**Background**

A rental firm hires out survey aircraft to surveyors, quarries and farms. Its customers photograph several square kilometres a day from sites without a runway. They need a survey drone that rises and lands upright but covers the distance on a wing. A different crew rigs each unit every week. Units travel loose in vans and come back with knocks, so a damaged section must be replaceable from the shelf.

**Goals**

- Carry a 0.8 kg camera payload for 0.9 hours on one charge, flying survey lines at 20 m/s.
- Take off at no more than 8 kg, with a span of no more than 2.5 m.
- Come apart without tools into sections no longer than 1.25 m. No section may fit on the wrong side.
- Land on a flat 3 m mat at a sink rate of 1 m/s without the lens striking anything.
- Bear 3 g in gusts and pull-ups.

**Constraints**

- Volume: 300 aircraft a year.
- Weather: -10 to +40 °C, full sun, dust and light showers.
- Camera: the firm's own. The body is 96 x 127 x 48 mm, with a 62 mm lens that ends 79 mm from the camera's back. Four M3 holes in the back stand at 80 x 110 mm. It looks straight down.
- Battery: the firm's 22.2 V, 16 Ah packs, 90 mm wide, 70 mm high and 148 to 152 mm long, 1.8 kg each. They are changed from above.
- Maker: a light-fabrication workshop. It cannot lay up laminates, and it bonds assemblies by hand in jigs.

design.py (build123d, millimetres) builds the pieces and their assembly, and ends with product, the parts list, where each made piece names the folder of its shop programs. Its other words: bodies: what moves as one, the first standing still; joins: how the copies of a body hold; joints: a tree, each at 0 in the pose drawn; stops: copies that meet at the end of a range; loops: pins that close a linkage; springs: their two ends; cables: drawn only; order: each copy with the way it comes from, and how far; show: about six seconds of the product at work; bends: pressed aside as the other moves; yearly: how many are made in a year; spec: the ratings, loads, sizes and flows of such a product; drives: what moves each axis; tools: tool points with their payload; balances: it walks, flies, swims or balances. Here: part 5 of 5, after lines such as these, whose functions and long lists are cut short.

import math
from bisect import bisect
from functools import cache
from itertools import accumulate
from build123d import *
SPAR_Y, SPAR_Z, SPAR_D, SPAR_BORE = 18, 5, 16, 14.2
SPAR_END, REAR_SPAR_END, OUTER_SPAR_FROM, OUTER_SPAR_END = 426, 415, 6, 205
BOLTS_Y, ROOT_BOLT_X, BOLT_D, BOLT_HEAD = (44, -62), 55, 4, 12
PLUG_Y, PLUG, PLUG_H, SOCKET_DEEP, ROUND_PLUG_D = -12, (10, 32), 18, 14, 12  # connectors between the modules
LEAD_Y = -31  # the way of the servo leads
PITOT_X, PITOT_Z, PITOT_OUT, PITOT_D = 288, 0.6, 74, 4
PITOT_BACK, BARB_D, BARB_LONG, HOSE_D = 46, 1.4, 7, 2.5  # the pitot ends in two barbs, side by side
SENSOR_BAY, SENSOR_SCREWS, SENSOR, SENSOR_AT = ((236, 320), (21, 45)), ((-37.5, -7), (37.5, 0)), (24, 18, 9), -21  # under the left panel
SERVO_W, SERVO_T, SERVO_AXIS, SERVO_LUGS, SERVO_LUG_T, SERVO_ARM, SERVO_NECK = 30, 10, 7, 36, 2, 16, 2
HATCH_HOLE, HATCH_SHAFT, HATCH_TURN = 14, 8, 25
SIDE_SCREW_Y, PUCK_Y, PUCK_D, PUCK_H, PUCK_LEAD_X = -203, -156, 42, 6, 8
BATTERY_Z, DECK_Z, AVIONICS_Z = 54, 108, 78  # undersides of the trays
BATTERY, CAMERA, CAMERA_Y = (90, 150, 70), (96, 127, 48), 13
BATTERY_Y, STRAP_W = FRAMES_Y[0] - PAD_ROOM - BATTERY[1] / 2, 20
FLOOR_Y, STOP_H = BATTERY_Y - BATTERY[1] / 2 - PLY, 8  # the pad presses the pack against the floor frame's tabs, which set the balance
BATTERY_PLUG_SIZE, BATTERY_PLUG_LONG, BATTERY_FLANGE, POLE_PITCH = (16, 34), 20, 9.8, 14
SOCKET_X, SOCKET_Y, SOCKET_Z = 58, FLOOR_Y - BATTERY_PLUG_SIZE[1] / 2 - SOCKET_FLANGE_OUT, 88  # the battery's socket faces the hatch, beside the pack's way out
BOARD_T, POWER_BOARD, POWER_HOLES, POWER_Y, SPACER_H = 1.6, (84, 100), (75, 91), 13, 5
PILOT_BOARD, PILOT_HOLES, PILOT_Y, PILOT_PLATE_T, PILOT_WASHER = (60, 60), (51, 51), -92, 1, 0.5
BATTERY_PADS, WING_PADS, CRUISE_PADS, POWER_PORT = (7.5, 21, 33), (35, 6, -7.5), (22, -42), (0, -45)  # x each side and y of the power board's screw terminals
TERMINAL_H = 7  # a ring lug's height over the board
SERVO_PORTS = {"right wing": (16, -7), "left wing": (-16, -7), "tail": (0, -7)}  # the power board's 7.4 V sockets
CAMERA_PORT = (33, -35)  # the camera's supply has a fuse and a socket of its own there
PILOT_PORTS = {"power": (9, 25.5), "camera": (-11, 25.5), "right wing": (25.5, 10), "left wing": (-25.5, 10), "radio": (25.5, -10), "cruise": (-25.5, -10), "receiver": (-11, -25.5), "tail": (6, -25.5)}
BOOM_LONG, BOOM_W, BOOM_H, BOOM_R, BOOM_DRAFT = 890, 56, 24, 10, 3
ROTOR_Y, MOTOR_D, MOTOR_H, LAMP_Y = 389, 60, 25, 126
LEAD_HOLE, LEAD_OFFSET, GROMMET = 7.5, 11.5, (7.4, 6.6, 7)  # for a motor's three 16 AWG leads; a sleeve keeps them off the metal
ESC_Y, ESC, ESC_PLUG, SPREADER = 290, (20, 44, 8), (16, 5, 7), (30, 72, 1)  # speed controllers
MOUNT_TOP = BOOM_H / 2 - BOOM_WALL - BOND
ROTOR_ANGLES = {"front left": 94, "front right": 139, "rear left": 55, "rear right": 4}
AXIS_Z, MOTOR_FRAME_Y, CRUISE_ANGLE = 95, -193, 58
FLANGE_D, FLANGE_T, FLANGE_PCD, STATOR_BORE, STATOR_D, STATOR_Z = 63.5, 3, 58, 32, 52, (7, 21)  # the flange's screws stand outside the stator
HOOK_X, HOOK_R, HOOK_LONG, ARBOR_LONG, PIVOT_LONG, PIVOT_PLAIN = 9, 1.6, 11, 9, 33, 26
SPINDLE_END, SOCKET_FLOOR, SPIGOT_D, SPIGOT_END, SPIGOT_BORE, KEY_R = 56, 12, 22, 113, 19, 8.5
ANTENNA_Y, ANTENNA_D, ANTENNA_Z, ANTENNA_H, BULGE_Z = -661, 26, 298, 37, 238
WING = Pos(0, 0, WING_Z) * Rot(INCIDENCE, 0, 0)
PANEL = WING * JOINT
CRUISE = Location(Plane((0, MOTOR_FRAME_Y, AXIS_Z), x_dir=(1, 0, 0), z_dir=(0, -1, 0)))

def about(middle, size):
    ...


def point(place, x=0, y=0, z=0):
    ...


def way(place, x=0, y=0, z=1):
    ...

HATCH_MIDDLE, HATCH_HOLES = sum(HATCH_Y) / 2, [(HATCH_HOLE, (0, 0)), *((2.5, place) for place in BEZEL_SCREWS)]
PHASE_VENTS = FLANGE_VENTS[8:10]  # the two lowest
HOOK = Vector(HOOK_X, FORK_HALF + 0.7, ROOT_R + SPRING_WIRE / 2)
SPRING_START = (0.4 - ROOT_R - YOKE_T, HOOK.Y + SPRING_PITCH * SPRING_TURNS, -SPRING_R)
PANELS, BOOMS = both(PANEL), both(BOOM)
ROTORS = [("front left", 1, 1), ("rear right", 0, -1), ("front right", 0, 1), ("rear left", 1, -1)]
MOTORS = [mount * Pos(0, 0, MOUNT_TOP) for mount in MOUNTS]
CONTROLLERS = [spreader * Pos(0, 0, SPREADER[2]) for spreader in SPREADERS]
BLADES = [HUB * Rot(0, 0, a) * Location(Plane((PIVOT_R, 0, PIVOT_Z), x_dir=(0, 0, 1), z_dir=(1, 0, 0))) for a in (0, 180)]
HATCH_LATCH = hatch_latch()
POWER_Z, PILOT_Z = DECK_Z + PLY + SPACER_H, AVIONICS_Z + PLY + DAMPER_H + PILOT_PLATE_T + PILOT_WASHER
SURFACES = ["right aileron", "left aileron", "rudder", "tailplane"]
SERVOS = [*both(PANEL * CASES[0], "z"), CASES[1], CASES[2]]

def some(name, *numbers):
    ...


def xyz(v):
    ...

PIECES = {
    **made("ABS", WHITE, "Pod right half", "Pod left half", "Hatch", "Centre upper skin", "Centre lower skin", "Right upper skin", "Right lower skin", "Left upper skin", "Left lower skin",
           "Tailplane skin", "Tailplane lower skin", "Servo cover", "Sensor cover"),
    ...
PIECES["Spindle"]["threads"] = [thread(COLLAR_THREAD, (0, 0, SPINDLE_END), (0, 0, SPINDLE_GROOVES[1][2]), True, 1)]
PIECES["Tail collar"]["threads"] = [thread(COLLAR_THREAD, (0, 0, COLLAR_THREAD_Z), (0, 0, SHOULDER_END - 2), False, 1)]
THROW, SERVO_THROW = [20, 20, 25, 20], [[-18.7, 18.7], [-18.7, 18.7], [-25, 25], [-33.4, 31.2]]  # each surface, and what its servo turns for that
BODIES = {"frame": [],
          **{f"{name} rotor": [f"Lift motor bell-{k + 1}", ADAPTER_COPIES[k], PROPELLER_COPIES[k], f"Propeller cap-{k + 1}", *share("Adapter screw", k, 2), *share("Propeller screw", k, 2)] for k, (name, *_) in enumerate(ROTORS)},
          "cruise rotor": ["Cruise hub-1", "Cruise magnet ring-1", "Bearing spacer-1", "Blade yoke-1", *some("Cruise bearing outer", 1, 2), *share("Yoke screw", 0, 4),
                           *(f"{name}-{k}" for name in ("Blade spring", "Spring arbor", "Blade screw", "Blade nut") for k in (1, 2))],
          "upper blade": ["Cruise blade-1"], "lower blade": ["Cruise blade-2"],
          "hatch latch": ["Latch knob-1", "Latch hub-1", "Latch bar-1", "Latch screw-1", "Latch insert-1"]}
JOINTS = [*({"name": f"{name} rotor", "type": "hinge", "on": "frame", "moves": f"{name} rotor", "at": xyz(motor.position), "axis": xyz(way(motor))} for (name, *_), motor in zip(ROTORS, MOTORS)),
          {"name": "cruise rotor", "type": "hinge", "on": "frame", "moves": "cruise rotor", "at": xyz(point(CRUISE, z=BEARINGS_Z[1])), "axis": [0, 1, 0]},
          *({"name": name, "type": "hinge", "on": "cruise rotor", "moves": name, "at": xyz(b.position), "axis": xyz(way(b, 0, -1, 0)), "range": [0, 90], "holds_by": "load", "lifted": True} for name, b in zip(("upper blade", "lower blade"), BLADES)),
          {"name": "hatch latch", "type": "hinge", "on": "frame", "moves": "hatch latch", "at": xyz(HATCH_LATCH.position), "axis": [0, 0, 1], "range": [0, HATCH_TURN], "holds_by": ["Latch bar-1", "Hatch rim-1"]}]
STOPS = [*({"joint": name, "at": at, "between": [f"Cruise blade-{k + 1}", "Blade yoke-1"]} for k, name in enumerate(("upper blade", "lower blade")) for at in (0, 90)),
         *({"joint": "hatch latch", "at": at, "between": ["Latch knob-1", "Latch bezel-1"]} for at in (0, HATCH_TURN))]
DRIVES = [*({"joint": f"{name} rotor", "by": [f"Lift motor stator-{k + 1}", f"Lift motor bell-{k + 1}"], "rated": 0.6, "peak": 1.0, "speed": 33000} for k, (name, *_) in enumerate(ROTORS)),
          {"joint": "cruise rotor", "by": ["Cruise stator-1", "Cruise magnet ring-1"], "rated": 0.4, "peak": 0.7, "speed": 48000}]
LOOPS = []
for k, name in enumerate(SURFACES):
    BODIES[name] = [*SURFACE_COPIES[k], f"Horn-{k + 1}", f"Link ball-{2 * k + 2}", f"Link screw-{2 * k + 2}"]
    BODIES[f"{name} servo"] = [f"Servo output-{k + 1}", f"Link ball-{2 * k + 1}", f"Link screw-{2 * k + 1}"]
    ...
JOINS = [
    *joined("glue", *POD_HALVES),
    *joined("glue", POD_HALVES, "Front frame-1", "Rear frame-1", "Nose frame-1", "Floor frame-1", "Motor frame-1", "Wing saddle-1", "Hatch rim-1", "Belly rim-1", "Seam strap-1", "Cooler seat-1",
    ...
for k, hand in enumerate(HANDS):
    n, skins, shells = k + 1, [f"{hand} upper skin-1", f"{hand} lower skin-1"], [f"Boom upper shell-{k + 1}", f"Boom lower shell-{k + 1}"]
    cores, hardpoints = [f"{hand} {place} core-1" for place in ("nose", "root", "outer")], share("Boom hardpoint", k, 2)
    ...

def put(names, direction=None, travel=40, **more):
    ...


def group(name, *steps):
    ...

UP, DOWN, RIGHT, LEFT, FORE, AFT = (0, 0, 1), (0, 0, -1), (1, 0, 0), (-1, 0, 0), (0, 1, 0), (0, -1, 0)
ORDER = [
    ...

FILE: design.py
    put("Battery-1", path=[[0, 0, STOP_H + 0.5], [0, HATCH_MIDDLE - BATTERY_Y, 0], [0, 0, 130]]), put("Battery strap-1", in_place="threaded"), put("Battery plug-1", UP, 70),
    group("latch", put("Latch hub-1"), put("Latch insert-1", UP), put("Latch bar-1", FORE, 95)), put("@latch", UP, turn={"at": xyz(HATCH_LATCH.position), "axis": [0, 0, 1], "angle": HATCH_TURN}),
    group("hatch", put("Hatch-1"), put("Latch bezel-1", UP), put("Latch plate-1", DOWN), put(some("Bezel screw", 1, 2), UP)), put("@hatch", UP, 60), put("Latch seal-1", UP), put("Latch knob-1", UP), put("Latch screw-1", UP)]


def lead(d, colour, *points):
    """A cable on the airframe, through points."""
    points = [Vector(p) for p in points]
    ways = [((points[min(k + 1, len(points) - 1)] - p).normalized() if k < len(points) - 1 else Vector()) + ((p - points[k - 1]).normalized() if k else Vector()) for k, p in enumerate(points)]
    return {"d": d, "finish": f"{colour} rubber", "through": [["frame", xyz(p), xyz(w.normalized())] for p, w in zip(points, ways)]}


def on(place, *points, hand=1):
    return [Vector(hand * p.X, p.Y, p.Z) for p in (point(place, *q) for q in points)]


POWER_TOP, PILOT_TOP, POLES = POWER_Z + BOARD_T, PILOT_Z + BOARD_T, (("red", 1), ("black", -1))
HERE = Location()
PHASES = ((-4, -1.5, -0.9), (0, 0, 1.7), (4, 1.5, -0.9))  # each lead's place in its plug, and in the bundle
TAIL_PLUG_Y = MOTOR_FRAME_Y - SOCKET_FLOOR - 10
SERVO_CORES = (("black", -1.2), ("red", 0), ("white", 1.2))  # colour, and place in the flat lead
SERVO_WAY = [(ROOT_BOLT_X + PLUG[0] / 2, -22, 5.5), (68, -23, 5.5), (170, -27, 5.3), (290, -28, 5.3), (395, LEAD_Y, 4.5), (420.5, LEAD_Y, 4)]  # along the centre wing


def from_power(x, y):
    """The first two points of a lead that rises from the power board."""
    return (x, POWER_Y + y, POWER_TOP), (x, POWER_Y + y, POWER_TOP + 3)


def lug(x, y):
    """Where a lead's ring lug is screwed to the power board."""
    return x, POWER_Y + y, POWER_TOP + TERMINAL_H


def from_cooler(x, end):
    """The first two points of a lead that rises from a plug of the cruise controller."""
    return on(CONTROLLERS[4], *((x, end * (ESC[1] + ESC_PLUG[1]) / 2, z) for z in (ESC[2] - 0.5, ESC[2] + 7)))


def from_socket(port):
    x, y = port
    return (x, POWER_Y + y, POWER_TOP + 5), (x, POWER_Y + y - 2, POWER_TOP + 11)


def from_pilot(port):
    x, y = PILOT_PORTS[port]
    return (x, PILOT_Y + y, PILOT_TOP), (x, PILOT_Y + y, PILOT_TOP + 6)


def pack_lead(x, y):
    """A lead of the pack, from x on its rear face to the pole at y. It loops across the bay and turns down into the plug, which can be pulled clear of the hatch's rim."""
    rear, top, r = BATTERY_Y - BATTERY[1] / 2, SOCKET_Z + BATTERY_PLUG_LONG, 20
    return [(x, rear, 112), (0.7 * x, rear + 0.7 * x, 112.5), (0, rear + x, 116), (22, y, 124), (SOCKET_X - r, y, top + r), (SOCKET_X - 0.3 * r, y, top + 0.7 * r), (SOCKET_X, y, top)]


def socket_lead(out, pole_y, drop, rise_y, lug_x):
    """A lead of the battery's socket: under it, through the front frame, up beside the camera and over the power board. out: 1 the outer one of its pole, -1 the inner."""
    x, under, r = SOCKET_X + 2.7 * out, SOCKET_Z - SOCKET_DEEP, 16
    low, bend, turn = under - r - drop, r + drop, r + 2.7 * (out + 1)
    return [(x, pole_y, under), (x, pole_y - 0.3 * r, low + 0.3 * r), (x, pole_y - r, low), (x, rise_y + bend, low), (x, rise_y + 0.3 * bend, low + 0.3 * bend), (x, rise_y, under), (x, rise_y, DECK_Z),
            (x - 0.3 * turn, rise_y, DECK_Z + 0.7 * turn), (x - turn, rise_y, DECK_Z + turn), ((x - turn + lug_x) / 2, rise_y - 3, DECK_Z + turn), lug(lug_x, BATTERY_PADS[2])]


def into_servo(k, dx):
    """The last points of a core that comes from the fin's nose and turns into the back of a servo's plug."""
    back, out, r = point(SERVOS[k], -SERVO_NECK - SERVO_W - 1, -16, 0) + Vector(0, 2 * dx, 0), way(SERVOS[k], -1, 0, 0), 4
    return [back + out * r + Vector(dx, 1.5 * r, 0), back + out * 0.7 * r + Vector(0.7 * dx, 0.3 * r, 0), back]


def hose(x, r, port_y):
    """From a barb of the pitot, once round a loop that lets the sensor hang out of its window, to a port of the sensor."""
    start, port = PITOT_BACK - BARB_LONG, sum(SENSOR_BAY[0]) / 2 + SENSOR_AT + SENSOR[0] / 2
    loop = [(x + r - r * math.cos(k * math.pi / 4), start - 7 - r * math.sin(k * math.pi / 4), PITOT_Z + 0.6 * k) for k in range(7)]
    return on(PANEL, (x, PITOT_BACK, PITOT_Z), *loop, (PITOT_X - 3, start - 7 + r, 4.2), (port + 5, port_y, 2.5), (port, port_y, 2), hand=-1)


BLACK_POLE, RED_POLE = about(SOCKET_Y, POLE_PITCH)
CABLES = [
    lead(6.3, "black", *pack_lead(-30, BLACK_POLE)), lead(6.3, "red", *pack_lead(-20, RED_POLE)),
    *(lead(5.2, "black", *socket_lead(out, BLACK_POLE, 0, 66, -x)) for out, x in zip((-1, 1), BATTERY_PADS)),
    *(lead(5.2, "red", *socket_lead(out, RED_POLE, 6, 60, x)) for out, x in zip((1, -1), BATTERY_PADS)),
    # The cruise controller's plus lead crosses behind the power board and runs down the left side against its minus lead, so that their fields cancel at the compass
    lead(3.5, "red", lug(*CRUISE_PADS), (16, -39, 122), (8, -43, 121), (-16, -42, 120), (-27, -54, 119), (-34, -70, 104), (-33, -87, 78), (-23, -100, 57), (-1, -112, 53), *from_cooler(5, 1)[::-1]),
    lead(3.5, "black", lug(-CRUISE_PADS[0], CRUISE_PADS[1]), (-24, -42, 123.5), (-31, -55, 121), (-37, -74, 103), (-34, -90, 80), (-24, -103, 59), *from_cooler(-5, 1)[::-1]),
    # The cruise motor's phases pass through two vents of frame and flange, which keep them 3 mm inside the magnets
    *(lead(3, "black", *from_cooler(x, -1), (x, -170, 65), *on(CRUISE, *((vent[0] + aside, vent[1], z) for z in (-12, -3, STATOR_Z[0]))))
      for (x, *_), vent, aside in zip(PHASES, (PHASE_VENTS[0], *PHASE_VENTS), (-1.6, 1.6, 0))),
    lead(3, "grey", *from_power(*POWER_PORT), (1, -43, 124), (4, -55, 121), (8, -65, 108), *from_pilot("power")[::-1]),
    *(lead(1.3, c, *on(Pos(0.7 * s, 0, 0), *from_socket(CAMERA_PORT), (22, -38, 130), (16, -52, 122), (15, -62, 114), (15, -65, 104), (15, -61, 97), (15, CAMERA_Y - CAMERA[1] / 2, 96))) for c, s in POLES),
    lead(2, "grey", *from_pilot("camera"), (-11, -59, 98), (-11, CAMERA_Y - CAMERA[1] / 2, 96)),
    lead(2, "grey", *from_pilot("receiver"), (-11, -126, 98), (-11, -134, 90)),
    lead(2, "grey", *from_pilot("radio"), (33, -102, 96), (35, -101, 86), (31, -101, 78), (16, -100, 72)),
    lead(1.5, "grey", *from_pilot("cruise"), (-33, -102, 96), (-35, -102, 86), (-31, -103, 77), (-20, -112, 60), *from_cooler(0, 1)[::-1]),
    lead(2.5, "black", (8, -145, 90), (PUCK_LEAD_X, -150, 110), (PUCK_LEAD_X, PUCK_Y + 1, 132), (PUCK_LEAD_X, PUCK_Y, 143)),
    *(lead(1.1, c, *on(Pos(dx, 0, 0), *from_pilot("tail"), (3, -135, 100), (0, -175, 97), (0, MOTOR_FRAME_Y, AXIS_Z + 2))) for c, dx in (("black", -1.2), ("white", 0), ("yellow", 1.2))),
    *(lead(1.3, c, *on(Pos(0.7 * s, 0, 0), *from_socket(SERVO_PORTS["tail"]), (-4, -20, 129), (-6, -55, 121), (-5, -100, 112), (-3, -140, 106), (-1, -175, 101), (0, MOTOR_FRAME_Y, AXIS_Z + 4))) for c, s in POLES),
    lead(1.8, "grey", *on(WING * Pos(0, -3, 0), *SERVO_WAY, hand=-1)),
    lead(1.8, "black", (-3, -160, 90), (-3, -175, 93), (-3, MOTOR_FRAME_Y, AXIS_Z - 2)),
    *(lead(1.1, c, *on(Pos(dx, 0, 0), (-3, TAIL_PLUG_Y, 95), (-3, -300, 95), (-3, -605, 95), (-3, -625, 95), (-3, -641, 101), (-3, -635, 114), (-2, -617, 121), (-2, -612, 135), (-2, -612, 153),
                      (-1, -616, 165)), *into_servo(3, dx)) for c, dx in SERVO_CORES),
    *(lead(1.1, c, *on(Pos(dx, 0, 0), (3, TAIL_PLUG_Y, 95), (3, -300, 95), (3, -605, 95), (3, -625, 95), (3, -642, 102), (3, -634, 115), (2, -614, 120), (2, -608, 135), (2, -609, 158),
                      (1, -614, 169)), *into_servo(2, dx)) for c, dx in SERVO_CORES),
    lead(1.8, "black", (0, TAIL_PLUG_Y, 92), (0, -300, 92), (0, -605, 92), (0, -625, 92), (0, -645, 100), (0, -636, 114), (-1, -610, 117), (-1, -602, 135), (0, -605, 185), (0, -608, 202), (0, -616, 219), (0, -652, 252), (0, ANTENNA_Y, ANTENNA_Z - 10)),
    lead(1.8, "grey", *on(PANEL, (9.4, -28, 5), (16, -26, 5), (19, -18, 5), (19, -2, 9), (18, 10, 13.5), (19, SPAR_Y, 14.4), (23, 23.5, 13), (30, 25, 11.5), (OUTER_SPAR_END, 25, 11.5), (228, 23.5, 7), (236, 31, 4),
                         (245, 34, 2), hand=-1)),
    lead(HOSE_D, "clear", *hose(PITOT_X + HOSE_D / 2, 3 * HOSE_D, 33)), lead(HOSE_D, "clear", *hose(PITOT_X - HOSE_D / 2, 4 * HOSE_D, 38)),
]
for k, hand in enumerate((1, -1)):
    CABLES += [
        lead(4.5, "red", *on(HERE, lug(*WING_PADS[:2]), (46, 18, 125), (53, 12, 128), (ROOT_BOLT_X, PLUG_Y + PLUG[1] / 2, 130), hand=hand)),
        lead(4.5, "black", *on(HERE, lug(*WING_PADS[::2]), (40, 0, 126), (44, -5, 129), (ROOT_BOLT_X - PLUG[0] / 2, -7, 130), hand=hand)),
        *(lead(1.3, c, *on(Pos(0, 0.7 * s, 0), *from_socket(SERVO_PORTS["right wing"]), (26, -7, 130), (40, PLUG_Y - 3, 130), (ROOT_BOLT_X - PLUG[0] / 2, PLUG_Y - 3, 130), hand=hand)) for c, s in POLES),
        lead(3, "grey", *on(HERE, *from_pilot("right wing"), (19, -68, 112), (14, -55, 121), (22, -45, 128), (40, -28, 129), (ROOT_BOLT_X - PLUG[0] / 2, PLUG_Y - 10, 130), hand=hand)),
        *(lead(d, c, *on(WING, (ROOT_BOLT_X + PLUG[0] / 2, y, 5.3), (170, y, 5.3), (290, y, 5.3), (384, y, 5.3), (400.5, y, 3), hand=hand)) for d, c, y in ((4.5, "red", -4), (4.5, "black", -10), (2, "grey", -15))),
        *(lead(1.1, c, *on(WING * Pos(0, dy, 0), *SERVO_WAY, hand=hand)) for c, dy in SERVO_CORES),
        *(lead(1.1, c, *on(PANEL * Pos(0, dy, 0), (9.4, LEAD_Y, 5), (90, -29, 5), (195, -29, 5), (205, -29, 4.5), hand=hand)) for c, dy in SERVO_CORES),
        lead(1.2, "grey", *on(BOOMS[k], (0, 0, 4), (0, 18, 1.5), (0, 60, 1.5), (0, 110, 2), (0, LAMP_Y, MOUNT_TOP - 5)))]
    for end in (1, -1):
        start, reach, level, under = PLUG_Y + end * PLUG[1] / 2, ESC[1] / 2 + ESC_PLUG[1], SPREADER[2] + (ESC[2] - BOOM_H) / 2, ROTOR_Y - LEAD_OFFSET
        CABLES += [*(lead(d, c, *on(BOOMS[k], (x / 2, start, 1), (x, start + end * 22, -2), (x, end * 100, -4), (x, end * (ESC_Y - reach), level))) for d, c, x in ((3.5, "red", 5), (3.5, "black", -5), (1.5, "grey", 0))),
                   *(lead(3, "black", *on(BOOMS[k], (x, end * (ESC_Y + reach), level), (x, end * (under - 16), level), (dx, end * (under + dy - 4), -3), (dx, end * (under + dy), 4), (dx, end * (under + dy), MOUNT_TOP)))
                     for x, dx, dy in PHASES)]


def spin(turns, parked=False):
    """Stopped rotors are turned along their booms by the airflow."""
    return {f"{name} rotor": 360 * turns * (1 if k < 2 else -1) + parked * (90 - ROTOR_ANGLES[name]) for k, (name, *_) in enumerate(ROTORS)}


def sticks(way_round):
    return {f"{name} servo": round(0.9 * throw[way_round > 0]) * abs(way_round) for name, throw in zip(SURFACES, SERVO_THROW)}


product = {
    "name": "VTOL fixed-wing survey drone",
    "yearly": 300,
    "balances": True,
    "pieces": PIECES,
    "bodies": BODIES,
    "joins": JOINS,
    "joints": JOINTS,
    "loops": LOOPS,
    "stops": STOPS,
    "bends": [["Latch bar-1", "Hatch rim-1"]],
    "springs": [{"copy": f"Blade spring-{k + 1}", "from": ["cruise rotor", xyz(point(b, *SPRING_START))], "to": [name, xyz(point(b, HOOK.X, HOOK.Y - HOOK_LONG, HOOK.Z))]}
                for k, (name, b) in enumerate(zip(("upper blade", "lower blade"), BLADES))],
    "drives": DRIVES,
    "tools": [{"on": "Camera deck-1", "at": [0, CAMERA_Y, DECK_Z - 40], "payload_kg": 0.8}],
    # Rails. 22.2 V (25.2 V charged): the 16 Ah pack with its 175 A fuse, by 8 AWG leads through its 180 A anti-spark plug (the isolator) and the power board's shunt;
    #   39 A in hover, 13 A in cruise, 126 A with the lift motors at their peak, and 159 A with the pusher as well.
    #   From screw terminals it reaches each boom (63 A at most) by a 12 AWG pair and two 90 A connectors, and each controller (33 A) by a 14 AWG pair.
    # 5 V: a converter of its own for the autopilot, which passes it on by fused branches to receiver, radio, and the wing's airspeed sensor and lamps.
    # 7.4 V for the servos: a second converter, and a fused branch each to right wing, left wing and tail (1.2 A a servo at stall).
    # 7.4 V for the camera (0.7 A): a third converter, a 1.5 A fuse and a 3 A socket, straight to the camera by a 22 AWG pair; only its trigger lead goes to the autopilot.
    # Current: the shunt's amplifier on the power board, 10 mV an ampere, by the autopilot's supply lead.
    # Each lift motor: its own sensorless controller in the boom, by three 16 AWG leads; throttle from the autopilot by the boom's signal lead.
    # Cruise motor: the controller in the belly, by three 16 AWG leads through the motor frame.
    # Signals of the aileron servos and airspeed sensor: autopilot, by the wing's signal lead and the round connectors. Tail servos and survey antenna: through the tail tube.
    # Survey: the camera's exposure pulse goes to the receiver's event input, and the receiver's time pulse to the autopilot.
    # Stop: the radio's motor-cut command disarms all five controllers, which brake electrically. The motors have no encoders or brakes of their own.
    "cables": CABLES,
    "order": ORDER,
    "show": [{"move": spin(4), "seconds": 1.5, "steady": True},
             {"move": {**spin(7, parked=True), "cruise rotor": 720, "upper blade": 90, "lower blade": 90}, "seconds": 1.2, "steady": True},
             {"move": {"cruise rotor": 1800, **sticks(1)}, "seconds": 1, "steady": True},
             {"move": {"cruise rotor": 2880, **sticks(-1)}, "seconds": 1.2, "steady": True},
             {"move": {**spin(10), "cruise rotor": 3600, "upper blade": 0, "lower blade": 0, **sticks(0)}, "seconds": 1.3, "steady": True}],
    "spec": {"size": [2200, None, None], "grams": 6800, "volts": 22.2, "run_hours": 0.9,
             "loads": [{"on": f"Motor mount-{k + 1}", "newtons": 33, "way": xyz(way(motor)), "at": xyz(motor.position)} for k, motor in enumerate(MOTORS)]},
}
